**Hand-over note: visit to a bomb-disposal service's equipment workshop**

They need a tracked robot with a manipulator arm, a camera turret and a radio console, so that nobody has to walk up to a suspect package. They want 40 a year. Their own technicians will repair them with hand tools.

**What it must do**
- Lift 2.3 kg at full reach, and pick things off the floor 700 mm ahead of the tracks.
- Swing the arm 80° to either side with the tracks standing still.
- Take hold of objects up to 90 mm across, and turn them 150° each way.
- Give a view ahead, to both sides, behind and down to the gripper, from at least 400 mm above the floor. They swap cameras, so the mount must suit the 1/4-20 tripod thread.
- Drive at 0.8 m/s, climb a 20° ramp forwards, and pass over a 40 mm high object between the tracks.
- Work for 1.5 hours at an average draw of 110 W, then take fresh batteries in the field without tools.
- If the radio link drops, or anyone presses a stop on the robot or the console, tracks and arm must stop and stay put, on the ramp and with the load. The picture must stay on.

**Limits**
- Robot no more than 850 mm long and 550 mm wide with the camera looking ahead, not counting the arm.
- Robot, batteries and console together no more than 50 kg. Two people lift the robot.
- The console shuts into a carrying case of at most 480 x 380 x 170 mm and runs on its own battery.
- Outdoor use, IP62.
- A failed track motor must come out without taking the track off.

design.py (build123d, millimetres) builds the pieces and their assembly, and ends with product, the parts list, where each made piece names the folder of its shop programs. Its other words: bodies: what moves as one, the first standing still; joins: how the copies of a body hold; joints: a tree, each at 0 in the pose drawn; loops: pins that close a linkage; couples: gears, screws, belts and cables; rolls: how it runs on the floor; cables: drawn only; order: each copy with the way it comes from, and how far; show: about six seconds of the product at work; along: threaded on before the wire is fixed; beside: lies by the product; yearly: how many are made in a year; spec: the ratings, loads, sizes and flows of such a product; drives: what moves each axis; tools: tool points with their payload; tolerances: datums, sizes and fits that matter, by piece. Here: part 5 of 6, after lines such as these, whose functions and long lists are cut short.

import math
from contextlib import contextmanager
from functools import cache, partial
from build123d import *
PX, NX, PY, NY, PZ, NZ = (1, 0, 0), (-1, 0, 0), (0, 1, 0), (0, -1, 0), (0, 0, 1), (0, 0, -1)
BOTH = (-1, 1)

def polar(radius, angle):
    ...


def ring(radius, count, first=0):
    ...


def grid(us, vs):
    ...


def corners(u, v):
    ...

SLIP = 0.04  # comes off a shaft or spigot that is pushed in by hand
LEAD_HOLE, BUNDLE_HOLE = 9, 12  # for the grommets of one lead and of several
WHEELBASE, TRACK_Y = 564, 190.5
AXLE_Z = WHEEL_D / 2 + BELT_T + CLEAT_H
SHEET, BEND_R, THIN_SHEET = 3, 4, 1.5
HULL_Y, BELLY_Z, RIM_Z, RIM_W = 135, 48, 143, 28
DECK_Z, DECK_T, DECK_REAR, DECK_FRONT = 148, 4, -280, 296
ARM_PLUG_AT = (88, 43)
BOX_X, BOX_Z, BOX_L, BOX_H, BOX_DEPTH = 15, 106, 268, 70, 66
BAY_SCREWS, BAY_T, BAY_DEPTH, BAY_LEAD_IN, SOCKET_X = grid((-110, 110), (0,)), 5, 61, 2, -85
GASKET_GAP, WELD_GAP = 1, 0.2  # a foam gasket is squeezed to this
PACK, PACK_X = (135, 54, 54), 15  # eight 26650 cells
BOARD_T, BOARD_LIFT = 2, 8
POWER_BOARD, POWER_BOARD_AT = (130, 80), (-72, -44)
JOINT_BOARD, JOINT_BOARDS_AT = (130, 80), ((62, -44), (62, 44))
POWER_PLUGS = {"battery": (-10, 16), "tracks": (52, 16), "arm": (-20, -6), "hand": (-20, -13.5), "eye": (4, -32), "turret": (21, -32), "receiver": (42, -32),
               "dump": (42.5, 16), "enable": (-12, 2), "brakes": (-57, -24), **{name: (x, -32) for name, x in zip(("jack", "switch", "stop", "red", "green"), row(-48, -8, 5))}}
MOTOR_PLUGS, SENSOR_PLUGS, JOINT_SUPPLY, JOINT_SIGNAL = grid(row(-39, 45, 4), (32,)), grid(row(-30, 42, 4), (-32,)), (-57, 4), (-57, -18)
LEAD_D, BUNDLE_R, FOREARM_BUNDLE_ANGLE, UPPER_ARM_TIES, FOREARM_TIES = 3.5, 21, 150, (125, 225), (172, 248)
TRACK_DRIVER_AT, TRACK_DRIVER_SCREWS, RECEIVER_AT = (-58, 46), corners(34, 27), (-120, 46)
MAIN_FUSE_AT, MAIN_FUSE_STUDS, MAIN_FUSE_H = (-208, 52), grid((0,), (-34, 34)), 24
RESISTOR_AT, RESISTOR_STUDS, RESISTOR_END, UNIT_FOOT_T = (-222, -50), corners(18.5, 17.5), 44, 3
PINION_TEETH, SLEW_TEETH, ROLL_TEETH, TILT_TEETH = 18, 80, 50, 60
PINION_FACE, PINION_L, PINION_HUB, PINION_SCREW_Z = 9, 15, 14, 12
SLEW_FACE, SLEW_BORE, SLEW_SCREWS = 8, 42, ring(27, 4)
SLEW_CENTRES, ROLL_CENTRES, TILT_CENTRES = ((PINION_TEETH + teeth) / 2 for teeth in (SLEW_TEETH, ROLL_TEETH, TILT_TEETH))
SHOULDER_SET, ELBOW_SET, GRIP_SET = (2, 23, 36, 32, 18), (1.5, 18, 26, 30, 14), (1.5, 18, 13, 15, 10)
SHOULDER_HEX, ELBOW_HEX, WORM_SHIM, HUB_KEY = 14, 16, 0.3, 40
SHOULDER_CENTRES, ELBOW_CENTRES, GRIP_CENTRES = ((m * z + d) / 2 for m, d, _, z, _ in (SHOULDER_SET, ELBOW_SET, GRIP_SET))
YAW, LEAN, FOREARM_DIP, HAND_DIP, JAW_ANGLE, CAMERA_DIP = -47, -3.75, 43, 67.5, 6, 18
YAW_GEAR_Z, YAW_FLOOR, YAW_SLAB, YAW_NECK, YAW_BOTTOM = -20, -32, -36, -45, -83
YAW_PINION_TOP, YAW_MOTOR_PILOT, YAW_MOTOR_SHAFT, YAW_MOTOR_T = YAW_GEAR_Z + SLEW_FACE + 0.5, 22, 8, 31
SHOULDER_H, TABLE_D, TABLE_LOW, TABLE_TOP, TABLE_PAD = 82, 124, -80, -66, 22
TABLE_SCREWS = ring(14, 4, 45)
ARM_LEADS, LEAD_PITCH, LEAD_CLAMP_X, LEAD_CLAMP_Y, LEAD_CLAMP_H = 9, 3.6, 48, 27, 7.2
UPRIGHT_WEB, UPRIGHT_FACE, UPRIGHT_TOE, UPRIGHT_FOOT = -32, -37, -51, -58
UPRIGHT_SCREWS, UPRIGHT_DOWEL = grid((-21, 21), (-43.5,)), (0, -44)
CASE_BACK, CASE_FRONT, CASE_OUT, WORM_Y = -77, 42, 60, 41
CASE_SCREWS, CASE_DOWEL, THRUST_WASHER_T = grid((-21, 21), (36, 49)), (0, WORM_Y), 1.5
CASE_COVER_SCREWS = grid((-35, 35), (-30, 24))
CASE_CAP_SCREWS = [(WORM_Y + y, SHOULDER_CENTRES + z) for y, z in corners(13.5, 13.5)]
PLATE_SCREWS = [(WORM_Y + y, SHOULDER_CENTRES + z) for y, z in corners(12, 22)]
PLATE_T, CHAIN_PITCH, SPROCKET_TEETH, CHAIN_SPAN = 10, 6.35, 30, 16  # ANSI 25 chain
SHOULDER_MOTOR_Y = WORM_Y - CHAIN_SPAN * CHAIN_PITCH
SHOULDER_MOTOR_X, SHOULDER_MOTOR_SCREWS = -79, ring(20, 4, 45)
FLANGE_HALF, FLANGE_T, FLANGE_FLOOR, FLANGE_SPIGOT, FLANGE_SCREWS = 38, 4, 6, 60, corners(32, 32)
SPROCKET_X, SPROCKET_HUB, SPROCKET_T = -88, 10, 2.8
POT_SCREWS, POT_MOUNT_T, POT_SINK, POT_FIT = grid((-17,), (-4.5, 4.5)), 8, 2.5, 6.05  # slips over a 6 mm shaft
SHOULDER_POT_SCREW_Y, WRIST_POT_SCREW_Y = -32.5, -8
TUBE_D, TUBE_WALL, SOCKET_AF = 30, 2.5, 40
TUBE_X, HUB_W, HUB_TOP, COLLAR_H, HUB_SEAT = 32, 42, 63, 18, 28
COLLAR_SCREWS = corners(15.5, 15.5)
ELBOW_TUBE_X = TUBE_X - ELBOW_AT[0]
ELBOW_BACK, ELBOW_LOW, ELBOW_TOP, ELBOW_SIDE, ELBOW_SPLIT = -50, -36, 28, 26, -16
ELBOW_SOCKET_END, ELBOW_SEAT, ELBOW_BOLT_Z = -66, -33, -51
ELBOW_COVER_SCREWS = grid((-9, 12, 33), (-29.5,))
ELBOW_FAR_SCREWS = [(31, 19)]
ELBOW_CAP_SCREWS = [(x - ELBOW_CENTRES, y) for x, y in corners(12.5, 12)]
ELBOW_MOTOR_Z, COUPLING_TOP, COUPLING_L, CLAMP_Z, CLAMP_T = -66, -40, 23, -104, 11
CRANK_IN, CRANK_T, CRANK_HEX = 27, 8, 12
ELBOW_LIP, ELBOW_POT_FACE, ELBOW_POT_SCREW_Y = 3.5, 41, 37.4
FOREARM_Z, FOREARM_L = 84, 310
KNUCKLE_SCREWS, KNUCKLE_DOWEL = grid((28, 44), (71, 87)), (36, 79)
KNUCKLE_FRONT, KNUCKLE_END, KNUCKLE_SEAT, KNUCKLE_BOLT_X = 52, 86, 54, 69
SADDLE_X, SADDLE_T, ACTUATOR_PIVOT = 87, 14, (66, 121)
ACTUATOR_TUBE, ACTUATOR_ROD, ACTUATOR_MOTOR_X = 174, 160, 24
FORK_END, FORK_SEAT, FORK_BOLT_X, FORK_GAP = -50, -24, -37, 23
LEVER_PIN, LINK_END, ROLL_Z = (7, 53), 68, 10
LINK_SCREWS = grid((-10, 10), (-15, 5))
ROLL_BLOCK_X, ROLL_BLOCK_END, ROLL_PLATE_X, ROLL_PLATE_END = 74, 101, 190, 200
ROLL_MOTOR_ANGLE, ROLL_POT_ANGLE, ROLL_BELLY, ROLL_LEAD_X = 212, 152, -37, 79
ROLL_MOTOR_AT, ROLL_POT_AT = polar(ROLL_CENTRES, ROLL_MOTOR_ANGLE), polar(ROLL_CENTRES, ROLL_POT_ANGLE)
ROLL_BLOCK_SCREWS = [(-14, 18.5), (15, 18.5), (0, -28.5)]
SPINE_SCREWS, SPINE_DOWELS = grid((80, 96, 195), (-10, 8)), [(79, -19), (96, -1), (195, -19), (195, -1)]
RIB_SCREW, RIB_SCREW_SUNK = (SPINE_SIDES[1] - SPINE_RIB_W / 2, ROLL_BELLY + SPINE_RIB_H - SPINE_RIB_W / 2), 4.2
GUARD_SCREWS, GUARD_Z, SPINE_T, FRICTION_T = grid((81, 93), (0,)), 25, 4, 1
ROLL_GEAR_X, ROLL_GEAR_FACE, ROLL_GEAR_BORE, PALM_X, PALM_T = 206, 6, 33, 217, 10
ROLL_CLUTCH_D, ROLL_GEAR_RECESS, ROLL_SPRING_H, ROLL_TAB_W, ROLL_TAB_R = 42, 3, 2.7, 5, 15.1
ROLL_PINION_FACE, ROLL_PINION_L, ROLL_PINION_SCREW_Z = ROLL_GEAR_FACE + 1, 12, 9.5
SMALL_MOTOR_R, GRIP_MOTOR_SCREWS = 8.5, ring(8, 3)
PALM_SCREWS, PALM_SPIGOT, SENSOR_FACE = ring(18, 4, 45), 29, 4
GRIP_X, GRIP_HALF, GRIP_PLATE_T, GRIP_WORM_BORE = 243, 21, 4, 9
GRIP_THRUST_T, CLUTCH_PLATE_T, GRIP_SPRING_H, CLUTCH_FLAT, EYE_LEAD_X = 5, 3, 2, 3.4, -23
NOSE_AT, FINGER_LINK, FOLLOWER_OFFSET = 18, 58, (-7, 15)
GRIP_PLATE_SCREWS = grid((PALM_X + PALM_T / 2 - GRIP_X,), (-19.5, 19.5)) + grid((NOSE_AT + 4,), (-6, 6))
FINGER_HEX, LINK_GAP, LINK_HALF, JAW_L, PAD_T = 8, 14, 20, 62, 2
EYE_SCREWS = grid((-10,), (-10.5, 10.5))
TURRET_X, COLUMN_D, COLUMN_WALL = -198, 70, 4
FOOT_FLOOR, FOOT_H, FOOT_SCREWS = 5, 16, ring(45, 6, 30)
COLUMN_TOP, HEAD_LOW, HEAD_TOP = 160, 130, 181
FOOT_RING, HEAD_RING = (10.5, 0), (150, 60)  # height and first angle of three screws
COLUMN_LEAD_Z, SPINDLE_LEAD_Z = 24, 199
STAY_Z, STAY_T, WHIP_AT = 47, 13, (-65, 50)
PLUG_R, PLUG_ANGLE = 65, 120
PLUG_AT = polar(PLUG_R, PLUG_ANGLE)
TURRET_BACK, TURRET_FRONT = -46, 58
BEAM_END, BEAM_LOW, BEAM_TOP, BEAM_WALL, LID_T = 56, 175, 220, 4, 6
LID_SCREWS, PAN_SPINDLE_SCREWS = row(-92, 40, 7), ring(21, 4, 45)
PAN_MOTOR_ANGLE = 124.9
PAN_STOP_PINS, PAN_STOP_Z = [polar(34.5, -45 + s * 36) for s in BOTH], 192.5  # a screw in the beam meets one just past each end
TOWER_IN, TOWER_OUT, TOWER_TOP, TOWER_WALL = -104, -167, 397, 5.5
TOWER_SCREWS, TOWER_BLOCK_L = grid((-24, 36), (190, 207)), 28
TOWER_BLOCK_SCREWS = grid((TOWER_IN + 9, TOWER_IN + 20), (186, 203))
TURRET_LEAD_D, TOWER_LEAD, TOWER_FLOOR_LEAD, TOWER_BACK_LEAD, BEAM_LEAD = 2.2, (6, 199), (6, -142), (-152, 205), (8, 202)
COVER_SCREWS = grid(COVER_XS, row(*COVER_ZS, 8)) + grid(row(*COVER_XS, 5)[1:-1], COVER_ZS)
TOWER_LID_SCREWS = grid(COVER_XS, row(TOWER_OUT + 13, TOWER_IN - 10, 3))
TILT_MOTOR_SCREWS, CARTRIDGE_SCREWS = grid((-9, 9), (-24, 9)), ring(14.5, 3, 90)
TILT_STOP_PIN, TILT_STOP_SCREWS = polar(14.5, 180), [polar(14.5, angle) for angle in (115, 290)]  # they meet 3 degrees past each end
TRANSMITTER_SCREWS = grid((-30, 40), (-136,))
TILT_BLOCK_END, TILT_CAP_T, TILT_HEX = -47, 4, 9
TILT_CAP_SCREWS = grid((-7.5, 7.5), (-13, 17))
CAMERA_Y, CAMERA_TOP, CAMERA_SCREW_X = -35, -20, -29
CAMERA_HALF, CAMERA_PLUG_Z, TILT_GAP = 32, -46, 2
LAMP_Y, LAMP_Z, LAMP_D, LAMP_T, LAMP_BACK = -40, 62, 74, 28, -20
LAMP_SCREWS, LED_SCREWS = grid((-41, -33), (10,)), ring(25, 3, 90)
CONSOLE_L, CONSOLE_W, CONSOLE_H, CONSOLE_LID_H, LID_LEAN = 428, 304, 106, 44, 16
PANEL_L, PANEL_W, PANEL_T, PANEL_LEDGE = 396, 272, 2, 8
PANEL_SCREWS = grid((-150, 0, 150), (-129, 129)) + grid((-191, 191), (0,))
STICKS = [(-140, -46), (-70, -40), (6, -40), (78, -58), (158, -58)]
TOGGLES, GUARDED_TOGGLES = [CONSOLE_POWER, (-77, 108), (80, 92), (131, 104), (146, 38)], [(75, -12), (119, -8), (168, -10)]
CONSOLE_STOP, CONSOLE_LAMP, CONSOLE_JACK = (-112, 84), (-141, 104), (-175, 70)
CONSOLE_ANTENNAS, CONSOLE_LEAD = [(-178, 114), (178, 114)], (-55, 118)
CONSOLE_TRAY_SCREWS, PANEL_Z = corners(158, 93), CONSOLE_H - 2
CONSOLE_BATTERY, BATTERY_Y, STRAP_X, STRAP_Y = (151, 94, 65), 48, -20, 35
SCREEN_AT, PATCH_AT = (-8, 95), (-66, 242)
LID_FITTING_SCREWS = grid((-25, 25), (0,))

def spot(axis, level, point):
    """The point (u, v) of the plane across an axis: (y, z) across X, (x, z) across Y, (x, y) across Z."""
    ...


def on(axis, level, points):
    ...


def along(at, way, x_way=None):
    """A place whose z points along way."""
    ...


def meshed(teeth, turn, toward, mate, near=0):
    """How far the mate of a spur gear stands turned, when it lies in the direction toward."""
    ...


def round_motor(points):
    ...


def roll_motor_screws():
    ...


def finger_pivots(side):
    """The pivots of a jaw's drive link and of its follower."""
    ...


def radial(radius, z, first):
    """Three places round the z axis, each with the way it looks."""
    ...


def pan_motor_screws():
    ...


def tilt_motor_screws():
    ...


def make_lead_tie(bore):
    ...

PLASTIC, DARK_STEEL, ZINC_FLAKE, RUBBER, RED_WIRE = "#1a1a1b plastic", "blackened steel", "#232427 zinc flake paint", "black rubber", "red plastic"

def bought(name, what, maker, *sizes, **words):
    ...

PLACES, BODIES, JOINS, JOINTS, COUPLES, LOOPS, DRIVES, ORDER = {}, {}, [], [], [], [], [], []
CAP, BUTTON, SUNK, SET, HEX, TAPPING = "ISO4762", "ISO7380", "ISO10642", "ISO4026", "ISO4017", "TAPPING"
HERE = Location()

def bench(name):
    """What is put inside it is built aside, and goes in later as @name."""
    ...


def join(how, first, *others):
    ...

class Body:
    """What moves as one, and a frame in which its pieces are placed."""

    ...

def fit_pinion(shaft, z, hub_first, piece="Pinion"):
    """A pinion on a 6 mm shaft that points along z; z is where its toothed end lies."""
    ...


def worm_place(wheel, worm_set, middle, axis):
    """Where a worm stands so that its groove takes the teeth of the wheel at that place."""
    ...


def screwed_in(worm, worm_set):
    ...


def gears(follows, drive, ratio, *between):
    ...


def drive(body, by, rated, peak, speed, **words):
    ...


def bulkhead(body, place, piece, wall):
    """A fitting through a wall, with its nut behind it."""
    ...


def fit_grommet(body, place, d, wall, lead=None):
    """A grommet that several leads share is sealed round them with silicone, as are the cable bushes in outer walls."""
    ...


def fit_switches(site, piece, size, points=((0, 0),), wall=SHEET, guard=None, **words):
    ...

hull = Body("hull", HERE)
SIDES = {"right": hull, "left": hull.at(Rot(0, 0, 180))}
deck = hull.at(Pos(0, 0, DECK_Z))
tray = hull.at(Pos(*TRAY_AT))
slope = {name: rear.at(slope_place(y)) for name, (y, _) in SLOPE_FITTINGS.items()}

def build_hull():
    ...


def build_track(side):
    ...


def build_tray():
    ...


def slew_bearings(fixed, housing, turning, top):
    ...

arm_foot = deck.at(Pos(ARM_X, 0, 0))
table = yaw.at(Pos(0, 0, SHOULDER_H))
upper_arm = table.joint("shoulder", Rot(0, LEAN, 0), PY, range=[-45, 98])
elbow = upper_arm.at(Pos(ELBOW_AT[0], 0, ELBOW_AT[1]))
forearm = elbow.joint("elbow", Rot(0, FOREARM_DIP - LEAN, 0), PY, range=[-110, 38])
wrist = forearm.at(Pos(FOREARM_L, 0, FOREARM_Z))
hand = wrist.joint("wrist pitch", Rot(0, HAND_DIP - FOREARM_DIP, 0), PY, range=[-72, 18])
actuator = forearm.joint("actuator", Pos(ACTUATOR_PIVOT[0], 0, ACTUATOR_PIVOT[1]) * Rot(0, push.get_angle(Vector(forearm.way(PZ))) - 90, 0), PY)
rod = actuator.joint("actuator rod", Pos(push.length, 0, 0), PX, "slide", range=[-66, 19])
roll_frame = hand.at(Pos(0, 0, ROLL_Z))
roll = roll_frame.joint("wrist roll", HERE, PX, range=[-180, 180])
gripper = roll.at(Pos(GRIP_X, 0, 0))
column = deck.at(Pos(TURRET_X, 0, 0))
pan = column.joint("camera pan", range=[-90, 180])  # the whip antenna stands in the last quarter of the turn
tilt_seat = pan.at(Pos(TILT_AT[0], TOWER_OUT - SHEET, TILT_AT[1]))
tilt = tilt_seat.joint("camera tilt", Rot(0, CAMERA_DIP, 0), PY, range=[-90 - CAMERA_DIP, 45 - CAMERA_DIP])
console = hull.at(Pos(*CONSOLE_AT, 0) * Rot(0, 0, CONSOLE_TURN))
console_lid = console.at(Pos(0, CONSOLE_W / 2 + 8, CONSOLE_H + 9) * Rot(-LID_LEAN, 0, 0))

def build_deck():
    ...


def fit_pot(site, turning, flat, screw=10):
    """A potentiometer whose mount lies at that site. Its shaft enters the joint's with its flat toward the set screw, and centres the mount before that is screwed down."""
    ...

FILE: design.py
def build_shoulder():
    with bench("turntable") as unit:
        plate = table.put("Turntable")
        table.dowel(4, 16, (*CASE_DOWEL, TABLE_TOP - 9), PZ, [plate])
        case = table.put("Shoulder case", HERE, PZ, 12)
        table.screws(CAP, 5, 20, on("Z", TABLE_LOW + 6, CASE_SCREWS), NZ)
        join("press", case, table.put("Shoulder bush", along((0, TABLE_PAD, 0), NY), NY, 12))
    table.step(unit, PZ, 12)
    table.screws(CAP, 6, 16, on("Z", TABLE_TOP - 4.5, TABLE_SCREWS), PZ)
    table.step([table.place("Lead clamp", Pos(s * LEAD_CLAMP_X, 0, TABLE_TOP)) for s in BOTH], PZ, 12)
    table.screws(BUTTON, 3, 12, on("Z", TABLE_TOP + LEAD_CLAMP_H, corners(LEAD_CLAMP_X, LEAD_CLAMP_Y)), PZ)
    axle = upper_arm.at(along((0, 0, 0), PY, PX))
    with bench("shoulder hub") as unit:
        shaft = axle.put("Shoulder shaft")
        axle.key(17, 0, HUB_KEY)
        upper_arm.put("Shoulder hub", HERE, NY, 62)
        upper_arm.screws(SET, 5, 10, [(0, 0, -18.5)], NZ)
    table.step(unit, NY, 90)
    with bench("upright") as unit:
        table.put("Shoulder upright")
        table.bearing("6903", upper_arm, (0, -TABLE_PAD, 0), NY, PY, 12)
    table.step(unit, NY, 45)
    table.dowel(4, 16, (*UPRIGHT_DOWEL, TABLE_TOP - 8), PZ, [plate])
    table.screws(BUTTON, 6, 20, on("Z", UPRIGHT_FOOT, UPRIGHT_SCREWS), PZ)
    fit_pot(table.at(along((0, UPRIGHT_FACE, 0), NY, NX)), upper_arm, PZ)
    upper_arm.screws(SET, 3, 6, [(0, SHOULDER_POT_SCREW_Y, 8.5)], PZ, then=[upper_arm.way((0, 0, 16))])
    half = SHOULDER_SET[-1] / 2
    axle.put("Shoulder thrust washer", Pos(0, 0, WORM_Y - half - THRUST_WASHER_T), PZ, 40)
    join("press", shaft, wheel := axle.put("Shoulder wheel", Pos(0, 0, WORM_Y), PZ, 35))
    axle.put("Wheel washer", Pos(0, 0, WORM_Y + half), PZ, 14)
    axle.screws(BUTTON, 5, 14, [(0, 0, WORM_Y + half + 2)], PZ)
    worm = table.joint("shoulder worm", worm_place(Rot(0, LEAN, 0) * along((0, WORM_Y, 0), PY, PX), SHOULDER_SET, (0, WORM_Y, SHOULDER_CENTRES), PX))
    gears(worm, upper_arm, -SHOULDER_SET[3], worm.put("Shoulder worm", HERE, NZ, 125, **screwed_in(worm, SHOULDER_SET)), wheel)
    table.bearing("7001", worm, (CASE_BACK, WORM_Y, SHOULDER_CENTRES), PX, NX, 36)
    table.bearing("7001", worm, (CASE_FRONT - WORM_SHIM, WORM_Y, SHOULDER_CENTRES), NX, PX, 14)
    table.put("Shoulder worm shim", along((CASE_FRONT, WORM_Y, SHOULDER_CENTRES), NX), PX, 6)
    table.put("Shoulder worm cap", Pos(CASE_FRONT, 0, 0), PX, 12)
    table.screws(BUTTON, 3, 10, on("X", CASE_FRONT + 4, CASE_CAP_SCREWS), PX)
    table.put("Shoulder cover", Pos(0, CASE_OUT, 0), PY, 12)  # covers and caps of the gear cases and the turret are bedded in flange sealant
    table.screws(BUTTON, 3, 8, on("Y", CASE_OUT + SHEET, CASE_COVER_SCREWS), PY)
    face = along((SHOULDER_MOTOR_X, SHOULDER_MOTOR_Y, SHOULDER_CENTRES), NX, PZ)
    output = table.joint("shoulder motor", face, NZ)
    back = CASE_BACK - PLATE_T
    with bench("shoulder motor") as unit:
        table.put("Shoulder motor flange", along((CASE_BACK, SHOULDER_MOTOR_Y, SHOULDER_CENTRES), PX, PY))
        motor = table.motor("Shoulder", output, face, "Shoulder motor can", "Shoulder motor end", way=PX, travel=45)
        table.screws(CAP, 5, 16, on("X", SHOULDER_MOTOR_X - FLANGE_FLOOR, round_motor(SHOULDER_MOTOR_SCREWS)), NX)
        motor_plate = table.put("Shoulder motor plate", HERE, NX, 30)
        table.screws(CAP, 4, 12, on("X", CASE_BACK + FLANGE_T, round_motor(FLANGE_SCREWS)), PX)
    table.step(unit, path=[table.way(v) for v in ((-28, 0, 0), (0, -60, 0), (0, 0, 120))])
    table.screws(CAP, 5, 20, on("X", back, PLATE_SCREWS), NX)
    join("press", motor_plate, table.put("Shoulder worm seal", along((back, WORM_Y, SHOULDER_CENTRES), PX), NX, 24))
    sprockets = []
    for site in (worm.at(Pos(0, 0, SPROCKET_X) * Rot(180, 0, 0)), output.at(Pos(0, 0, SHOULDER_MOTOR_X - SPROCKET_X))):
        sprockets.append(site.put("Sprocket", HERE, PZ, 20))
        site.set_screw(6, 8, 4, 6)
    chain = table.put("Shoulder chain", along((SPROCKET_X - SPROCKET_HUB - SPROCKET_T / 2, (WORM_Y + SHOULDER_MOTOR_Y) / 2, SHOULDER_CENTRES), PX, PY), in_place="opened")
    COUPLES.append({"follows": output.name, "drive": worm.name, "between": sprockets[::-1], "belt": chain})
    drive(upper_arm, motor, 60, 90, 12, brake=True)  # 6 N m x 32 x 0.32, a dry worm; at the driver's 3.9 A, 7.5 N m x 32 x 0.38


def cross_bolted(body, x, z, half=SOCKET_AF / 2):
    body.screws(BUTTON, 5, 40, [(x, half - SOCKET_AF, z)], NY)


def build_upper_arm():
    collar = upper_arm.at(Pos(TUBE_X, 0, HUB_TOP))
    collar.put("Shoulder collar", HERE, PZ, 12)
    collar.screws(CAP, 4, 22, on("Z", COLLAR_H - 4.5, COLLAR_SCREWS), PZ)
    tube = upper_arm.put("Upper arm tube", Pos(TUBE_X, 0, HUB_SEAT), PZ, 70)
    cross_bolted(collar, 0, COLLAR_H / 2, HUB_W / 2)
    clamp = elbow.put("Elbow motor clamp", Pos(0, 0, CLAMP_Z), PZ, 80)
    crank = Rot(0, FOREARM_DIP - LEAN, 0) * along((0, 0, 0), PY, PX)
    axle = Body(forearm.name, elbow.frame * crank)
    worm = elbow.joint("elbow worm", worm_place(crank, ELBOW_SET, (-ELBOW_CENTRES, 0, 0), PZ))
    with bench("elbow shaft") as shaft:
        join("press", axle.put("Elbow shaft"), wheel := axle.put("Elbow wheel", HERE, NZ, 45))
        axle.put("Elbow spacer", Pos(0, 0, -17), NZ, 32)
    with bench("elbow cover") as cover:
        elbow.put("Elbow cover")
        elbow.bearing("6902", forearm, (0, -17, 0), NY, PY, 14)
    with bench("elbow") as unit:
        case = elbow.put("Elbow case")
        elbow.bearing("7000", worm, (-ELBOW_CENTRES, 0, ELBOW_LOW + ELBOW_LIP), PZ, PZ, 70)
        elbow.bearing("6902", forearm, (0, 17, 0), PY, NY, 50)
        elbow.step(shaft, NY, 60)
        elbow.step(cover, NY, 26)
        elbow.screws(CAP, 3, 12, on("Y", 3.5 - ELBOW_SIDE, ELBOW_COVER_SCREWS), NY)
        elbow.screws(CAP, 4, 35, on("Y", ELBOW_SIDE - 16, ELBOW_FAR_SCREWS), PY)
        screw = worm.put("Elbow worm", HERE, PZ, 85, **screwed_in(worm, ELBOW_SET))
        gears(worm, forearm, -ELBOW_SET[3], screw, wheel)
        elbow.bearing("7000", worm, (-ELBOW_CENTRES, 0, ELBOW_TOP - WORM_SHIM), NZ, PZ, 14)
        elbow.put("Elbow worm shim", Pos(-ELBOW_CENTRES, 0, ELBOW_TOP - WORM_SHIM), PZ, 6)
        elbow.put("Elbow worm cap", Pos(0, 0, ELBOW_TOP), PZ, 10)
        elbow.screws(BUTTON, 3, 8, on("Z", ELBOW_TOP + SHEET, ELBOW_CAP_SCREWS), PZ)
        join("press", case, elbow.put("Elbow worm seal", Pos(-ELBOW_CENTRES, 0, ELBOW_LOW), NZ, 22))
        worm.put("Elbow coupling", Pos(0, 0, COUPLING_TOP - COUPLING_L), NZ, 16)
        worm.set_screw(5, 8, 3, COUPLING_TOP - 6)
    elbow.step(unit, PZ, 45)
    cross_bolted(elbow, ELBOW_TUBE_X, ELBOW_BOLT_Z)
    elbow.at(Pos(ELBOW_TUBE_X, 0, 0)).set_screw(6, 8, (TUBE_D - SLIP) / 2, ELBOW_BOLT_Z)  # takes the tube's play out
    motor = elbow.motor("Elbow", worm.at(Pos(0, 0, ELBOW_MOTOR_Z)), Pos(-ELBOW_CENTRES, 0, ELBOW_MOTOR_Z), "Elbow motor can", "Elbow motor end", way=NZ, travel=60)
    worm.set_screw(5, 8, 3, COUPLING_TOP - COUPLING_L + 4.5)
    elbow.screws(CAP, 4, 18, on("Y", -9, grid(((ELBOW_TUBE_X - ELBOW_CENTRES) / 2, ELBOW_TUBE_X + 23.5), (CLAMP_Z + CLAMP_T / 2,))), NY)
    join("clamp", clamp, tube, motor[0])
    for z in UPPER_ARM_TIES:
        join("tie", upper_arm.put("Cable tie", along((TUBE_X, 0, z), PZ, PY), in_place="tied"), tube)
    drive(forearm, motor, 31, 50, 18, brake=True)  # 3.3 N m x 30 x 0.32, a dry worm; at the driver's 3.1 A, 4.4 N m x 30 x 0.38


def build_forearm():
    with bench("knuckle") as unit:
        knuckle = forearm.put("Knuckle")
        for s, way in ((-1, NY), (1, PY)):
            forearm.dowel(5, 12, (KNUCKLE_DOWEL[0], s * (CRANK_IN - 7.5), KNUCKLE_DOWEL[1]), way, [knuckle])
    for s, way, piece in ((-1, NY, "Right crank"), (1, PY, "Left crank")):
        join("press", "Elbow shaft-1", forearm.put(piece, Pos(0, s * (CRANK_IN + CRANK_T / 2), 0), way, 16))
        if s < 0:
            forearm.put("Shaft washer", along((0, -CRANK_IN - CRANK_T, 0), way), way, 6)
            forearm.screws(BUTTON, 5, 12, [(0, -CRANK_IN - CRANK_T - 1.2, 0)], way)
            forearm.step(unit, PY, 70)
        forearm.screws(CAP, 4, 16, on("Y", s * (CRANK_IN + CRANK_T - 3), KNUCKLE_SCREWS), way)
    far_side = elbow.at(along((0, ELBOW_SIDE, 0), PY, PZ))
    far_side.many("Pot spacer", on("Z", 0, POT_SCREWS), PZ, 20)
    fit_pot(far_side.at(Pos(0, 0, ELBOW_POT_FACE - ELBOW_SIDE)), forearm, PZ, 25)
    forearm.screws(SET, 3, 3, [(0, ELBOW_POT_SCREW_Y, 5.5)], PZ)
    tube = forearm.put("Forearm tube", along((KNUCKLE_SEAT, 0, FOREARM_Z), PX, NZ), PX, 40)
    cross_bolted(forearm, KNUCKLE_BOLT_X, FOREARM_Z)
    saddle = forearm.put("Actuator saddle", Pos(0, 0, FOREARM_Z), PX, 240)
    forearm.screws(CAP, 4, 16, [(SADDLE_X + SADDLE_T / 2, -8, FOREARM_Z - 28)], NY)
    join("clamp", saddle, tube)
    for x in FOREARM_TIES:
        join("tie", forearm.put("Cable tie", along((x, 0, FOREARM_Z), PX, (0, *polar(1, FOREARM_BUNDLE_ANGLE))), in_place="tied"), tube)
    with bench("wrist fork") as unit:
        fork = wrist.put("Wrist fork")
        for way in (NY, PY):
            join("press", fork, wrist.put("Wrist bush", along((0, way[1] * (SOCKET_AF / 2 - 8.9), 0), way), way, 14))
    wrist.step(unit, PX, 32)
    cross_bolted(wrist, FORK_BOLT_X, 0)
    return saddle


def build_gripper():
    """The palm with its motor, worm, clutch and fingers, built on the front of the roll spindle."""
    back, half = PALM_X + PALM_T - GRIP_X, GRIP_SET[2] / 2
    wheels = {s: Pos(0, s * GRIP_CENTRES, 0) * Rot(0, 0, s * JAW_ANGLE + 30 * (1 - s)) for s in BOTH}
    worm = gripper.joint("grip worm", worm_place(wheels[1], GRIP_SET, (0, 0, 0), PX))
    face = along((PALM_X + 1.5 - GRIP_X, 0, 0), PX, PY)
    with bench("palm") as unit:
        palm = gripper.put("Palm")
        motor = gripper.motor("Grip", worm.at(Pos(0, 0, PALM_X + 1.5 - GRIP_X)), face, way=NX, travel=20)
        gripper.screws(SUNK, 2, 6, on("X", back - 5.5, GRIP_MOTOR_SCREWS), PX)
    gripper.step(unit, PX, 94)
    gripper.screws(CAP, 3, 10, on("X", back - 3.5, PALM_SCREWS), PX)
    join("press", palm, gripper.bearing("6802", worm, (back, 0, 0), NX, PX, 14)[0])
    worm.put("Grip spindle", HERE, PZ, 14)
    worm.set_screw(3, 6, 1.5, back + 2)
    worm.put("Grip thrust bearing", Pos(0, 0, -half - GRIP_THRUST_T), PZ, 40)
    screw = worm.put("Grip worm", HERE, PZ, 40)
    for piece, z in (("Grip clutch plate", half), ("Grip clutch spring", half + CLUTCH_PLATE_T), ("Grip clutch nut", half + CLUTCH_PLATE_T + GRIP_SPRING_H)):
        worm.put(piece, Pos(0, 0, z), PZ, 18)
    with bench("nose") as unit:
        gripper.put("Nose block")
        gripper.bearing("725", worm, (NOSE_AT, 0, 0), PX, NX, 10)
    gripper.step(unit, PX, 10)
    plates, fingers = {}, {}

    def fit_plate(s):
        way, site = (0, 0, s), gripper.at(Rot(90 * (1 - s), 0, 0) * Pos(0, 0, GRIP_HALF))
        with bench(f"gripper plate {len(plates) + 1}") as unit:
            plates[s] = site.put("Gripper plate")
            join("press", plates[s], *site.many("Finger bush", on("Z", 0, [finger_pivots(t)[0] for t in BOTH]), NZ, 8))
        gripper.step(unit, way, 12)
        site.screws(BUTTON, 3, 10, on("Z", GRIP_PLATE_T, GRIP_PLATE_SCREWS), PZ)

    for s, side in ((1, "left"), (-1, "right")):
        flip, swing = Rot(90 * (1 - s), 0, 0), Rot(0, 0, JAW_ANGLE)
        root, heel = (Pos(*at, 0) for at in finger_pivots(1))
        link = gripper.joint("gripper" if s > 0 else "right finger", flip * root * swing, **({"range": [-JAW_ANGLE, 60 - JAW_ANGLE]} if s > 0 else {}))
        jaw = link.joint(f"{side} jaw", Pos(FINGER_LINK, 0, 0) * Rot(0, 0, -JAW_ANGLE))
        follower = gripper.joint(f"{side} follower", flip * heel * swing)
        LOOPS.append({"between": [follower.name, jaw.name], "at": follower.point((FINGER_LINK, 0, 0)), "axis": follower.way(PZ)})
        with bench(f"{side} finger") as unit:
            cheeks = link.put("Drive link")
            wheel = Body(link.name, gripper.frame).put("Finger wheel", wheels[s], NX, 30)
            join("press", link.put("Finger shaft", HERE, PZ, 50), cheeks, wheel)
            finger = jaw.put("Jaw", HERE, PX, 25)
            jaw.dowel(5, 40, (0, 0, -LINK_HALF), PZ, [finger])
            follower.put("Follower link", HERE, PY, 25)
            jaw.dowel(5, 40, (*FOLLOWER_OFFSET, -LINK_HALF), PZ, [finger])
            join("glue", finger, jaw.put("Jaw pad", Pos(0, PAD_T - GRIP_CENTRES, 0), NY, 8))
        gripper.step(unit, (0, s, 0), 45)
        fingers[s] = link, wheel
    for s in BOTH:
        fit_plate(s)
    for s in BOTH:
        gripper.dowel(5, 50, (*finger_pivots(s)[1], -GRIP_HALF - GRIP_PLATE_T), PZ, plates.values())
    gears(worm, fingers[1][0], -GRIP_SET[3], screw, fingers[1][1])
    gears(fingers[-1][0], worm, -1 / GRIP_SET[3], fingers[-1][1], screw)
    drive(fingers[1][0], motor, 6, 6, 12, brake=True)  # both fingers together; the clutch is set to slip at 6 N m, some 50 N a jaw
    top = gripper.at(Pos(0, 0, GRIP_HALF + GRIP_PLATE_T))
    top.put("Gripper camera housing", HERE, PZ, 10)  # the lead is potted in its holes with silicone
    top.screws(BUTTON, 3, 25, on("Z", 20, EYE_SCREWS), PZ)
    top.put("Gripper camera", along((6, 0, 10), PX), PX, 30)
    top.screws(SET, 3, 3, [(-3, 0, 20)], PZ)

def build_hand(saddle):
    spindle = roll.at(along((0, 0, 0), PX, PY))
    on_plate = lambda x, at, angle: along((x, *at), PX, PY) * Rot(0, 0, meshed(ROLL_TEETH, 0, angle, PINION_TEETH, angle))
    output = roll_frame.joint("roll pinion", on_plate(ROLL_PLATE_X + 2, ROLL_MOTOR_AT, ROLL_MOTOR_ANGLE))
    sensor = roll_frame.joint("roll pot", on_plate(ROLL_PLATE_X, ROLL_POT_AT, ROLL_POT_ANGLE))
    with bench("roll clutch") as clutch:
        spindle.put("Roll spindle")
        washer = ROLL_GEAR_RECESS - 2 * FRICTION_T
        nut = washer - ROLL_SPRING_H - 4
        for piece, x in (("Roll friction disc", ROLL_GEAR_FACE), ("Roll gear", 0), ("Roll friction disc", washer + FRICTION_T), ("Roll clutch washer", washer),
                         ("Roll clutch spring", washer - ROLL_SPRING_H), ("Roll clutch nut", nut)):
            spindle.put(piece, Pos(0, 0, ROLL_GEAR_X + x), NZ, 135)
        spindle.set_screw(2.5, 5, 16, ROLL_GEAR_X + nut + 2)
    with bench("roll front") as front:
        roll_frame.put("Roll front plate")
        roll_frame.bearing("6806", roll, (ROLL_PLATE_END, 0, 0), NX, PX, 12)
        motor = roll_frame.motor("Roll", output, along((ROLL_PLATE_X + 2, *ROLL_MOTOR_AT), PX, PY) * Rot(0, 0, ROLL_MOTOR_ANGLE + 90), way=NX, travel=26)
        roll_frame.screws(SUNK, 3, 12, on("X", ROLL_PLATE_END, roll_motor_screws()), PX)
        on_shaft = output.at(Pos(0, 0, ROLL_GEAR_X + ROLL_GEAR_FACE + 0.5 - ROLL_PLATE_X - 2) * Rot(180, 0, 0))
        drive_pinion = on_shaft.put("Roll pinion", HERE, NZ, 45)
        on_shaft.set_screw(3, 6, 2.5, ROLL_PINION_SCREW_Z)
        roll_frame.step([roll_frame.place("Roll pot", along((ROLL_PLATE_X, *ROLL_POT_AT), NX)), sensor.place("Roll pot shaft", Rot(180, 0, 0))], NX, 26)
        pot_pinion = fit_pinion(sensor, PALM_X - 1 - ROLL_PLATE_X, True, "Pot pinion")
        roll_frame.put("Roll motor tube", along((0, *ROLL_MOTOR_AT), PX), NX, 105)
    with bench("roll spine") as spine:
        beam = roll_frame.put("Roll spine", Pos(0, 0, ROLL_BELLY))
        for at in SPINE_DOWELS:
            roll_frame.dowel(4, 10, (*at, ROLL_BELLY - SPINE_T), PZ, [beam], NZ)
    with bench("roll frame") as frame:
        block = roll_frame.put("Roll block")
        join("press", block, roll_frame.put("Lead bush", along((ROLL_LEAD_X, GUARD_Z, 0), PY), PY, 6))
        roll_frame.bearing("6804", roll, (ROLL_BLOCK_X + 16, 0, 0), PX, NX, 28)
        roll_frame.put("Roll guard", HERE, PZ, 30)
        roll_frame.screws(BUTTON, 3, 8, on("Z", GUARD_Z + 4, GUARD_SCREWS), PZ)
        roll_frame.step(front, PX, 70)
        roll_frame.step(spine, NZ, 24)
        roll_frame.screws(CAP, 4, 35, on("X", ROLL_BLOCK_X + RIB_SCREW_SUNK, [RIB_SCREW]), NX)
        roll_frame.screws(BUTTON, 4, 10, on("Z", ROLL_BELLY - SPINE_T, SPINE_SCREWS), NZ)
        roll.step(clutch, PX, 140)
        spindle.put("Roll nut", Pos(0, 0, ROLL_BLOCK_X + 10), NZ, 20)
    gears(output, roll, -ROLL_TEETH / PINION_TEETH, drive_pinion, "Roll gear-1")
    gears(sensor, roll, -ROLL_TEETH / PINION_TEETH, pot_pinion, "Roll spindle-1")
    drive(roll, motor, 3, 3, 90, brake=True)  # the clutch is set to slip at 3 N m
    lever = hand.put("Wrist lever", HERE, PX, 40)
    hand.put("Wrist pin", along((0, 0, 0), PY, NZ), PY, 45)
    hand.screws(SET, 5, 8, [(0, 0, -12)], NZ)
    fit_pot(wrist.at(along((0, -SOCKET_AF / 2, 0), NY, PX)), hand, NZ)
    hand.screws(SET, 3, 10, [(0, WRIST_POT_SCREW_Y, -12.5)], NZ)
    LOOPS.append({"between": [rod.name, hand.name], "at": rod.point(), "axis": rod.way(PY)})
    unit = actuator.step([actuator.place("Actuator"), rod.place("Actuator rod"), actuator.place("Actuator motor", Pos(ACTUATOR_MOTOR_X, 0, 0)),
                          actuator.place("Actuator tube", along((0, 0, 0), PX))], PZ, 40)
    forearm.dowel(6, 42, (ACTUATOR_PIVOT[0], -21, ACTUATOR_PIVOT[1]), PY, [saddle])
    hand.dowel(6, 22, (LEVER_PIN[0], -11, LEVER_PIN[1]), PY, [lever])
    drive(hand, unit[:2], 13.5, 20, 15)  # 400 N on a lever of 35 at the least; the driver's 1.6 A gives 600 N
    roll_frame.put("Roll back plate", HERE, PX, 10)
    roll_frame.screws(SUNK, 4, 16, on("X", ROLL_BLOCK_X, LINK_SCREWS), PX)
    fit_grommet(roll_frame, along((LINK_END, *ROLL_MOTOR_AT), NX), LEAD_HOLE, ROLL_BLOCK_X - LINK_END, LEAD_D)
    roll_frame.step(frame, PX, 20)
    for y, z in ROLL_BLOCK_SCREWS:
        roll_frame.screws(CAP, 4, 14, [(LINK_END, y, z)], NX, then=[roll_frame.way((0, 2 * y, 2 * z))])
    build_gripper()


def build_turret():
    column.put("Turret foot", HERE, PZ, 35)
    column.screws(CAP, 4, 12, on("Z", 4, FOOT_SCREWS), PZ)
    tube = column.put("Turret column", HERE, PZ, 30)
    for at, way in radial(40, *FOOT_RING):
        column.screws(BUTTON, 4, 10, [at], way)
    fit_grommet(column, along(*radial(COLUMN_D / 2, COLUMN_LEAD_Z, PLUG_ANGLE)[0]), BUNDLE_HOLE, COLUMN_WALL)
    join("clamp", column.put("Antenna stay", Pos(0, 0, STAY_Z), PZ, 125), tube)
    column.screws(CAP, 4, 18, [(-44.5, -9, STAY_Z + STAY_T / 2)], NY)
    face = Pos(*polar(SLEW_CENTRES, PAN_MOTOR_ANGLE), BEAM_LOW)
    output = pan.joint("pan pinion", face * Rot(0, 0, meshed(SLEW_TEETH, 0, PAN_MOTOR_ANGLE, PINION_TEETH, 90)))
    with bench("beam lid") as lid:
        pan.put("Beam lid")
        spindle = pan.put("Pan spindle", HERE, NZ, 10)
        join("press", spindle, pan.put("Bundle bush", along((15.5, 0, SPINDLE_LEAD_Z), PX), PX, 22))
        pan.screws(SUNK, 4, 12, on("Z", BEAM_TOP, PAN_SPINDLE_SCREWS), PZ)
    with bench("beam") as beam:
        nut = slew_bearings(column, column.put("Column head"), pan, HEAD_TOP)
        shell = pan.put("Turret beam", HERE, PZ, 12)
        join("press", shell, pan.put("Slew seal", Pos(0, 0, BEAM_LOW), PZ, 50))
        gear = column.put("Slew gear", Pos(0, 0, HEAD_TOP), PZ, 45)
        column.screws(SUNK, 4, 16, on("Z", HEAD_TOP + SLEW_FACE, SLEW_SCREWS), PZ)
        for at in PAN_STOP_PINS:
            column.dowel(4, 14, (*at, HEAD_TOP), PZ, [gear], hardened=True)
        pan.screws(BUTTON, 6, 25, [(0, BEAM_END, PAN_STOP_Z)], PY)
        motor = pan.motor("Pan", output, face * Rot(0, 0, PAN_MOTOR_ANGLE + 90), "Pan motor can", way=NZ, travel=50)
        pan.screws(SUNK, 3, 8, on("Z", BEAM_LOW + BEAM_WALL, pan_motor_screws()), PZ)
        gears(output, pan, SLEW_TEETH / PINION_TEETH, fit_pinion(output, HEAD_TOP - 0.5 - BEAM_LOW, False), gear)
        join("press", shell, pan.put("Blanking plug", along((face.position.X, BEAM_END, HEAD_TOP - 0.5 + PINION_SCREW_Z), PY), PY, 8))
        fit_grommet(pan, along(spot("Y", BEAM_END, BEAM_LEAD), PY), LEAD_HOLE, BEAM_WALL, TURRET_LEAD_D)
        pan.put("Tower block", HERE, NY, 35)
        pan.step(lid, PZ, 105)
        for x, way in ((TURRET_BACK, NX), (TURRET_FRONT, PX)):
            pan.screws(BUTTON, 2.5, 10, on("X", x, grid(LID_SCREWS, (BEAM_TOP - LID_T / 2,))), way)
            pan.screws(CAP, 4, 10, on("X", x, TOWER_BLOCK_SCREWS), way)
        pan.put("Spindle nut", nut, NZ, 14)
    drive(pan, motor, 2, 4, 30)
    column.step(beam, PZ, 80)
    for at, way in radial(COLUMN_D / 2, *HEAD_RING):
        column.screws(SUNK, 4, 12, [at], way)
    tower = pan.put("Turret tower", HERE, NY, 20)
    join("press", tower, pan.put("Lead bush", Pos(*TOWER_FLOOR_LEAD, BEAM_LOW + TOWER_WALL), PZ, 6, then=[(0, -50, 0)]))
    pan.screws(CAP, 4, 12, on("Y", TOWER_IN - BEAM_WALL, TOWER_SCREWS), NY)
    fit_grommet(pan, along(spot("Y", TOWER_IN - BEAM_WALL, TOWER_LEAD), NY), BUNDLE_HOLE, BEAM_WALL)
    fit_grommet(pan, along(spot("X", TURRET_BACK, TOWER_BACK_LEAD), NX), LEAD_HOLE, TOWER_WALL)
    face = along((TILT_CENTRES, TOWER_IN - BEAM_WALL - 22 - TOWER_OUT + SHEET, 0), NY, PX)
    output = tilt_seat.joint("tilt pinion", face * Rot(0, 0, meshed(TILT_TEETH, -CAMERA_DIP, 0, PINION_TEETH)))
    with bench("tilt motor") as unit:
        motor = tilt_seat.motor("Tilt", output, face)
        pinion = fit_pinion(output, 0.5, False)
    pan.step(unit, NY, 70)
    pan.screws(BUTTON, 3, 10, on("Y", TOWER_IN, tilt_motor_screws()), PY)
    pan.put("Tower lid", HERE, PZ, 10)
    pan.screws(BUTTON, 2.5, 12, on("Z", TOWER_TOP, TOWER_LID_SCREWS), PZ)
    cartridge, shaft = tilt_seat.at(along((0, SHEET, 0), NY, PX)), tilt.at(along((0, 0, 0), NY, PX))
    with bench("tower cover") as unit:
        cartridge.put("Tilt cartridge")
        cartridge.bearing("6801", tilt, (0, 0, -20), PZ, PZ, 24)
        shaft.put("Tilt spacer", Pos(0, 0, -18), PZ, 20)
        cartridge.bearing("6801", tilt, (0, 0, -5), PZ, PZ, 10)
        cover = pan.put("Tower cover", Pos(0, TOWER_OUT, 0), NY, 10)
        tilt_seat.screws(SUNK, 3, 10, on("Y", 0, CARTRIDGE_SCREWS), NY)
        join("press", cover, tilt_seat.put("Tilt motor bush", along((TILT_CENTRES, 0, 0), NY), NY, 8))
        shaft.put("Tilt shaft", HERE, PZ, 45)
        cartridge.screws(CAP, 3, 6, on("Z", -22, TILT_STOP_SCREWS), NZ)
        gear = shaft.put("Tilt gear", Pos(0, 0, -38), NZ, 20)
        shaft.dowel(3, 12, (*TILT_STOP_PIN, -38), PZ, [gear], NZ, hardened=True)
        shaft.set_screw(4, 5, 5, -28.7)
    pan.step(unit, NY, 50)
    pan.screws(BUTTON, 2.5, 8, on("Y", TOWER_OUT - SHEET, COVER_SCREWS), NY)
    gears(output, tilt, TILT_TEETH / PINION_TEETH, pinion, gear)
    drive(tilt, motor, 2.5, 5, 30)
    with bench("lamp") as lamp_unit:
        lamp = tilt.at(Pos(LAMP_BACK, LAMP_Y, LAMP_Z))
        housing = lamp.put("Lamp housing")
        join("press", housing, lamp.put("Lead bush", along((0, 0, -25), NX), NX, 6))
        lamp.put("Lamp module", Pos(4, 0, 0), PX, 30)
        lamp.screws(BUTTON, 3, 10, on("X", 0, LED_SCREWS), NX)
        join("glue", housing, lamp.put("Lamp window", Pos(LAMP_T - 4, 0, 0), PX, 8))
    with bench("camera head") as unit:
        tilt.put("Tilt block")
        join("press", "Tilt shaft-1", tilt.put("Tilt cap", Pos(0, TILT_BLOCK_END, 0), NY, 8))
        tilt.screws(CAP, 3, 10, on("Y", TILT_BLOCK_END - TILT_CAP_T, TILT_CAP_SCREWS), NY)
        camera = tilt.at(Pos(0, CAMERA_Y, CAMERA_TOP))
        camera.step([camera.place("Camera"), camera.place("Camera lens", along((31, 0, -CAMERA_HALF), PX)), camera.place("Camera plug", along((-74, 0, CAMERA_PLUG_Z), PX)),
                     camera.place("Video plug", Pos(-100, 0, CAMERA_PLUG_Z))], NZ, 10)
        camera.put("Camera screw", Pos(CAMERA_SCREW_X, 0, 6), PZ, 16)
        tilt.step(lamp_unit, NX, 50)
        tilt.screws(CAP, 3, 12, on("X", LAMP_BACK, LAMP_SCREWS), NX)
    tilt.step(unit, NY, 60)
    shaft.put("Shaft washer", Pos(0, 0, TILT_CAP_T - TILT_BLOCK_END), PZ, 6)
    shaft.screws(BUTTON, 5, 12, [(0, 0, TILT_CAP_T - TILT_BLOCK_END + 1.2)], PZ)
    under = pan.at(Pos(0, 0, BEAM_LOW))
    under.put("Video switch", HERE, NY, 80)
    under.put("Video transmitter", HERE, NY, 80)
    under.screws(CAP, 3, 45, on("Z", -38, TRANSMITTER_SCREWS), NZ)
    whip = column.at(Pos(*WHIP_AT, 0))
    whip.step([whip.place("Whip antenna"), whip.place("Whip sleeve", Pos(0, 0, 30))], PZ, 40)


def build_console():
    plates = [site.place("Padlock plate", Pos(s * 165, y, z)) for site, y, z in ((console, -CONSOLE_W / 2, CONSOLE_H - 13), (console_lid, 3, CONSOLE_W)) for s in BOTH]
    case = console.step([console.place("Console case"), console.place("Console handle"), console.place("Console grip"), console_lid.place("Console lid"), *plates], NY, 50)
    floor = console.at(Pos(0, 0, 13))
    with bench("console tray") as unit:
        plate = floor.put("Console tray")
        battery = floor.put("Console battery", Pos(0, BATTERY_Y, THIN_SHEET), PZ, 70)
        for strap in ("Battery strap", "Cross strap"):
            join("tie", floor.put(strap, in_place="tied"), battery, plate)  # closed by its hooks and loops
        for piece, at in (("Console fuse", (0, -22)), ("Command radio", (-118, 30)), ("Video receiver", (118, -20))):
            join("glue", plate, floor.put(piece, Pos(*at, THIN_SHEET), PZ, 70))  # on foam tape
    floor.step(unit, PZ, 100)
    floor.screws(BUTTON, 4, 8, on("Z", THIN_SHEET, CONSOLE_TRAY_SCREWS), PZ)
    inside = console_lid.at(Pos(0, CONSOLE_LID_H - 4, 0))
    inside.step([inside.place(piece, Pos(SCREEN_AT[0], 0, SCREEN_AT[1])) for piece in ("Monitor", "Monitor glass")], NY, 50)
    inside.put("Patch antenna", Pos(PATCH_AT[0], 0, PATCH_AT[1]), NY, 50)
    inside.screws(BUTTON, 4, 10, [(x + dx, 4, z) for x, z in (SCREEN_AT, PATCH_AT) for dx, _ in LID_FITTING_SCREWS], PY)
    panel = console.at(Pos(0, 0, PANEL_Z))
    with bench("console panel") as unit:
        plate = panel.put("Console panel")
        fit_grommet(panel, Pos(*CONSOLE_LEAD, 0), BUNDLE_HOLE, PANEL_T)
        for at in STICKS:
            panel.step([panel.place(piece, Pos(*at, 0)) for piece in ("Stick base", "Stick")], PZ, 40)
        panel.many("Stick nut", on("Z", -PANEL_T - 4, STICKS), NZ, 36, PZ)
        fit_switches(panel, "Toggle switch", 6, TOGGLES, PANEL_T)
        fit_switches(panel, "Toggle switch", 6, GUARDED_TOGGLES, PANEL_T, "Switch guard")
        fit_switches(panel, "Stop button", 7, [CONSOLE_STOP], PANEL_T)
        join("glue", plate, panel.put("Green lamp", Pos(*CONSOLE_LAMP, -PANEL_T - 1), NZ, 10))
        panel.put("Charge jack", Pos(*CONSOLE_JACK, 0), PZ, 16)
        panel.put("Jack socket nut", Pos(*CONSOLE_JACK, -PANEL_T - 4), NZ, 14)
        for at in CONSOLE_ANTENNAS:
            bulkhead(panel, Pos(*at, 0), "Antenna socket", PANEL_T)
        panel.many("Console antenna", on("Z", 30, CONSOLE_ANTENNAS), PZ, 12)
    panel.put("Panel gasket", Pos(0, 0, -PANEL_T - GASKET_GAP), PZ, 20)
    panel.step(unit, PZ, 40)
    panel.screws(BUTTON, 4, 10, on("Z", 0, PANEL_SCREWS), PZ)
    return case[:1]


build_hull()
WHEELS = [wheel for side in SIDES for wheel in build_track(side)]
build_tray()
build_deck()
BESIDE = build_console()
build_shoulder()
build_upper_arm()
build_hand(build_forearm())
build_turret()


# ---------------------------------------------------------------- Wiring

CABLES = []
BUNDLE = [(0, 0), *ring(LEAD_PITCH, 6), *ring(6.3, 3, 30)]


def via(body, *points):
    return [(body, Vector(body.point(point))) for point in points]


def cable(d, stops, finish=RUBBER):
    """A lead along straight runs, with each corner rounded as widely as its neighbours allow."""
    runs = [b - a for (_, a), (_, b) in zip(stops, stops[1:])]
    room = [run.length * (0.9 if k in (0, len(runs) - 1) else 0.5) for k, run in enumerate(runs)]
    through = [(*stops[0], runs[0])]
    for k, (body, corner) in enumerate(stops[1:-1]):
        reach = min(room[k], room[k + 1], 35 if stops[k][0].name == stops[k + 2][0].name else 14)
        for run, s in ((runs[k], -1), (runs[k + 1], 1)):
            if ((point := corner + run.normalized() * s * reach) - through[-1][1]).length > 1:
                through.append((body, point, run))
    through.append((*stops[-1], runs[-1]))
    CABLES.append({"d": d, "finish": finish, "through": [[body.name, [round(v, 2) for v in point], [round(v, 4) for v in way.normalized()]] for body, point, way in through]})


def lane(trunk, offset):
    """The corners of one lead of a bundle: it keeps its place (u, v) beside the trunk's middle."""
    stops, side = [], Vector(PX)
    for k, (body, point) in enumerate(trunk):
        runs = [(b[1] - a[1]).normalized() for a, b in zip(trunk[max(k - 1, 0):k + 1], trunk[max(k, 1):k + 2])]
        ahead = sum(runs, Vector()).normalized()
        side = (side - ahead * side.dot(ahead)).normalized()
        stops.append((body, point + side * offset[0] + ahead.cross(side) * offset[1]))
    return stops


def plug(board_at, at, rise=30, top=BOARD_LIFT + BOARD_T):
    """The upright end of a lead on a unit of the tray."""
    return via(tray, *((board_at[0] + at[0], board_at[1] + at[1], z) for z in (top, top + rise)))


def power(name, rise=30, aside=0):
    x, y = POWER_PLUGS[name]
    return plug(POWER_BOARD_AT, (x, y + aside), rise)


def driver(x, y, rise=28):
    return plug(TRACK_DRIVER_AT, (x, y), rise, BOARD_LIFT + 4)


def radio(x, y):
    return plug(RECEIVER_AT, (x, y), 30, THIN_SHEET + 15)


def motor_plug(channel):
    return plug(JOINT_BOARDS_AT[channel // 4], MOTOR_PLUGS[channel % 4], 26)


def sensor_plug(channel):
    return plug(JOINT_BOARDS_AT[channel // 4], SENSOR_PLUGS[channel % 4], 26)


def main_fuse(stud):
    x, y = MAIN_FUSE_AT
    return via(hull, (x, y + stud, 110), (x, y + stud, BELLY_Z + SHEET + MAIN_FUSE_H))


def behind_slope(name, depth, out=0):
    (_, end), = via(slope[name], (-out, 0, -depth))
    return via(hull, (-235, end.Y, end.Z), tuple(end))


def wire_hull():
    for side in SIDES.values():  # single cores of 4 mm2 from each pack, and of 6 mm2 where both packs' current runs
        bay = side.at(Pos(BOX_X, -HULL_Y, BOX_Z))
        for s, finish in ((-1, RED_WIRE), (1, RUBBER)):
            cable(4, via(bay, (PACK_X - PACK[0] / 2, -50, 3 * s), (-122, -50, 3 * s), (-122, -27, 3 * s), (SOCKET_X, -27, 3 * s), (SOCKET_X, -BAY_T - 2, 3 * s)), finish)
        cable(4, via(bay, (SOCKET_X - 3, 13, 0), (SOCKET_X - 3, 42, 0)) + via(hull, (-150, 40, 112)) + main_fuse(15), RED_WIRE)
        cable(4, via(bay, (SOCKET_X + 3, 13, 0), (SOCKET_X + 3, 42, 0)) + power("battery", 38, -3.6)[::-1])
    cable(5, power("battery", 46, 3.6) + main_fuse(-15), RED_WIRE)
    for start, end in ((power("switch", 48, 1), behind_slope("fuse", 15, 6)), (behind_slope("fuse", 13, 6)[::-1], behind_slope("switch", 18.1, 4)),
                       (behind_slope("switch", 18.1)[::-1], power("switch", 48, -1)[::-1])):
        cable(2, start + end, RED_WIRE)
    for s in BOTH:
        x, y = RESISTOR_AT[0], RESISTOR_AT[1] + s * RESISTOR_END
        cable(3, power("dump", 40, 2.5 * s) + via(hull, (x + 24, y + s * 14, 104), (x, y + s * 14, BELLY_Z + SHEET + 13), (x, y, BELLY_Z + SHEET + 13)))
    for name, y in (("enable", 8), ("brakes", -18)):
        cable(3, power(name, 34) + driver(-34, y)[::-1])
    for name, depth in (("stop", 19.1), ("red", 8), ("green", 8), ("jack", 13)):
        cable(3, power(name, 48) + behind_slope(name, depth))
    for s, finish in ((1, RED_WIRE), (-1, RUBBER)):
        cable(5, power("tracks", 33 - 3 * s, 3.6 * s) + driver(34, -12 - 4 * s, 31 - 3 * s)[::-1], finish)
    for k, at in enumerate(JOINT_BOARDS_AT):
        cable((6, 4)[k], power(("arm", "hand")[k], 44) + plug(at, JOINT_SUPPLY, 44)[::-1])
        cable(2.4, radio(8 * k, -18) + plug(at, JOINT_SIGNAL, 38)[::-1])
    cable(2.4, power("receiver", 36) + radio(-8, -18)[::-1])
    for y in (14, 19):  # a pulse lead for each track
        cable(2.4, radio(8, y - 4) + driver(-34, y)[::-1])
    # Every lead to the deck has a service loop, long enough to lift the deck out and rest it on the left track
    cable(2.8, radio(-8, 18) + via(hull, (-140, 100, 118), (-20, 100, 122), (-20, 62, 124), (-200, 74, 122)) + via(column, (*WHIP_AT, -36), (*WHIP_AT, -11)))
    cable(8, driver(-34, -8, 38) + via(hull, (-200, 20, AXLE_Z + 10), (20 - WHEELBASE / 2, 20, AXLE_Z)))  # 2 x 2.5 mm2 and the brake's pair
    cable(8, driver(34, 12, 38) + via(hull, (70, -52, 108), (225, -52, AXLE_Z), (WHEELBASE / 2 - 20, -52, AXLE_Z)))
    for head, y in ((motor_plug(3), 80), (sensor_plug(3), 92)):
        cable(LEAD_D, head + via(hull, (-85, y - 60, 113), (-85, y, 113)) + via(arm_foot, *((-SLEW_CENTRES - x, y, YAW_SLAB - YAW_MOTOR_T / 2) for x in (60, 29))))
    turret_loop = via(hull, (30, -20, 122), (30, -94, 123), (-215, -94, 123), (-222, -10, 121)) + via(column, (*PLUG_AT, -40), (*PLUG_AT, -11))
    for head, offset in zip((motor_plug(4), motor_plug(5), sensor_plug(4), sensor_plug(5), power("turret", 40)), ring(3.2, 5)):
        cable(LEAD_D, head + lane(turret_loop, offset))
    x, y = ARM_PLUG_AT
    service_loop = via(hull, (-40, -20, 122), (-130, -10, 124), (-130, y, 124), (x, y, 106), (x, y, DECK_Z - 14))
    for head, offset in zip((*map(motor_plug, (0, 1, 2, 6, 7)), *map(sensor_plug, (0, 1, 2, 6)), power("eye", 34)), BUNDLE):
        cable(LEAD_D, head + lane(service_loop, offset))


def tie_bundle(start, end, bore):
    """A tie round the leads alone, half way between two corners."""
    name = bought(f"Lead tie {bore}", "cable tie 2.5 x 100", make_lead_tie, bore, material="PA6", finish=PLASTIC, flexible=True)
    Body(start[0].name, HERE).put(name, along((start[1] + end[1]) / 2, run := end[1] - start[1], run.cross(Vector(PZ)).cross(run)), in_place="tied")


def wire_arm():
    tied, flat = polar(BUNDLE_R, FOREARM_BUNDLE_ANGLE), TABLE_TOP + 2 + LEAD_D / 2
    # One loop behind the base has slack for the whole yaw, and one beside the hub for the whole shoulder; between them the leads lie flat under the hub
    yaw_loop = via(deck, (*ARM_PLUG_AT, 10), (*ARM_PLUG_AT, 24)) + via(table, (-62, 66, -36), (-68, 90, -46), (-88, 78, -60), (-82, 30, -62))
    shoulder_loop = via(table, (78, 44, -58), (90, 84, -34)) + via(upper_arm, (56, 88, 10), (28, 76, 80), (TUBE_X, BUNDLE_R + 19, 94))
    to_elbow = shoulder_loop + via(upper_arm, (TUBE_X, BUNDLE_R, 104))
    to_pot = to_elbow + via(upper_arm, (TUBE_X, BUNDLE_R, 250)) + via(elbow, (18, 32, -100), (4, 78, -44))
    to_forearm = to_pot + via(elbow, (0, 80, -14)) + via(forearm, (-6, 80, 20), (-20, 40, 60), (4, 4, 88))
    to_wrist = to_forearm + via(forearm, (40, -14, 115), (66, -33, 102), (104, -30, 93), (136, tied[0], FOREARM_Z + tied[1]), (254, tied[0], FOREARM_Z + tied[1]))
    to_hand = to_wrist + via(wrist, (-44, -28, 18), (-8, -32, 25)) + via(hand, (28, -25, 14))
    to_roll = to_hand + via(hand, (52, -25, 20)) + via(roll_frame, (68, -35, 12), (104, -35, 13))
    eye, pot_y, pot_z = GRIP_HALF + GRIP_PLATE_T + 10, *ROLL_POT_AT
    # The thin leads of grip motor and gripper camera share a place in the bundle, and twist on the roll's axis
    into_spindle = via(hand, (52, -22, 36), (54, 28, 34)) + via(roll_frame, (ROLL_LEAD_X, 50, 0), (ROLL_LEAD_X, 24, 0), (ROLL_LEAD_X, 0, 0))
    to_grip_motor = via(roll, (PALM_X - 90.5, 0, 0))
    to_eye = via(roll, (PALM_X - 106, 0, 1), (PALM_X - 96, 0, 12), (PALM_X + 3, 0, 12)) + via(gripper, (EYE_LEAD_X, 0, GRIP_HALF - 2), (EYE_LEAD_X, 0, eye), (-20, 0, eye))
    leads = [  # along the trunk, then its own way to what it feeds
        (to_roll, via(roll_frame, (140, -24, 28), (170, -17, 62), (181, -24, 46), (181, pot_y, pot_z + 11))),
        (to_hand, via(roll_frame, (42, *ROLL_MOTOR_AT), (ROLL_PLATE_X - 94, *ROLL_MOTOR_AT))),
        (to_hand, into_spindle),
        (to_wrist, via(wrist, (-42, -40, 6), (-11, -40, 0))),
        (to_forearm, via(forearm, (36, -16, 117), (58, -32, 117)) + via(actuator, (32, -32, -2), (32, -15, -2))),
        (to_pot[:-1], via(elbow, (6, 60, -50), (0, 60, -11))),
        (to_elbow, via(elbow, (6, 22, -238), (-ELBOW_CENTRES, 0, -238), (-ELBOW_CENTRES, 0, ELBOW_MOTOR_Z - 146))),
        ([], via(table, (74, -44, -58), (112, -48, -20), (90, SHOULDER_MOTOR_Y + 10, 6), (66, SHOULDER_MOTOR_Y + 10, SHOULDER_CENTRES - 23.5))),
        ([], via(table, (66, -46, -56), (92, -54, -18), (50, -56, 0), (11, -56, 0)))]
    for k, ((trunk, tail), offset) in enumerate(zip(leads, BUNDLE)):
        y = ((ARM_LEADS - 1) / 2 - k) * LEAD_PITCH
        under_hub = via(table, (-72 + y / 2, y, flat), (-LEAD_CLAMP_X, y, flat), (LEAD_CLAMP_X, y, flat), (76 - y / 2 if trunk else 76 + y / 2, y, flat))
        stops = lane(yaw_loop, offset) + under_hub + lane(to_roll, offset)[:len(trunk)] + tail
        if tail is into_spindle:
            for s, end in zip(BOTH, (to_grip_motor, to_eye)):
                cable(LEAD_D / 2, [(body, point + Vector(0, s * LEAD_D / 4, 0)) for body, point in stops] + end)
        else:
            cable(LEAD_D, stops)
    for k in (1, 3, len(to_forearm) - 1, len(to_forearm), len(to_hand)):
        tie_bundle(to_roll[k - 1], to_roll[k], 11)
    for k, first in ((0, 1), (7, 0), (7, 1)):  # on the loops of the roll's potentiometer and of the shoulder's motor
        tie_bundle(*leads[k][1][first:first + 2], LEAD_D)


def wire_turret():
    x, z = TOWER_LEAD
    to_beam = via(column, (*polar(PLUG_R - 9, PLUG_ANGLE), COLUMN_LEAD_Z), (0, 0, COLUMN_LEAD_Z)) + via(pan, (0, 0, SPINDLE_LEAD_Z), (26, 0, SPINDLE_LEAD_Z))
    to_tower = to_beam + via(pan, (26, -44, z), (x, -72, z), (x, -112, z))
    out = via(pan, (x, *TOWER_BACK_LEAD), (-32, *TOWER_BACK_LEAD), (-66, *TOWER_BACK_LEAD))
    motor, camera_z = polar(SLEW_CENTRES, PAN_MOTOR_ANGLE), CAMERA_TOP + CAMERA_PLUG_Z
    leads = [
        (to_beam, via(pan, (26, 28, 202), (BEAM_LEAD[0], 34, BEAM_LEAD[1]), (BEAM_LEAD[0], 78, BEAM_LEAD[1]), (-40, 76, 168), (-96, 72, 132), (-64, 62, 122), (motor[0] - 6, motor[1] + 11, 137))),
        (to_tower, via(pan, (x, -134, z), (34, -119, 250), (34, -119, 283))),
        (to_tower, via(pan, (*TOWER_FLOOR_LEAD, z), (*TOWER_FLOOR_LEAD, BEAM_LOW))),
        (to_tower, out + via(pan, (-112, -160, 210), (-146, -178, 240)) + via(tilt, (-92, -20, -100), (-92, -20, -64), (-68, -20, -64))),  # with slack for the whole tilt
        (to_tower, out + via(pan, (-72, -172, 250)) + via(tilt, (-100, -14, -84), (-120, -26, -46), (-88, -33, -10), (-52, LAMP_Y, -4), (-44, LAMP_Y, LAMP_Z - 25), (LAMP_BACK + 4, LAMP_Y, LAMP_Z - 25)))]
    for (trunk, tail), offset in zip(leads, ring(2, 5)):
        cable(TURRET_LEAD_D, lane(to_tower, offset)[:len(trunk)] + tail)
    for first in (-5, -4):  # on the lamp's lead
        tie_bundle(*leads[-1][1][first:first + 2], LEAD_D)
    # The video lead bows outward, with slack for the whole tilt
    video_loop = via(pan, (-156, -244, 246), (-112, -236, 262), (-72, -192, 258), (-76, -184, 204), (-78, -165, 168), (TURRET_BACK + 1, -165, 168))
    cable(3.5, via(tilt, (-109, CAMERA_Y, camera_z - 22), (-109, CAMERA_Y, camera_z - 42)) + video_loop)
    cable(2.8, via(pan, *((x, -120, BEAM_LOW + z) for x, z in ((TURRET_FRONT + 2, -8), (TURRET_FRONT + 14, -8), (TURRET_FRONT + 14, -28), (TURRET_FRONT - 8, -28)))))
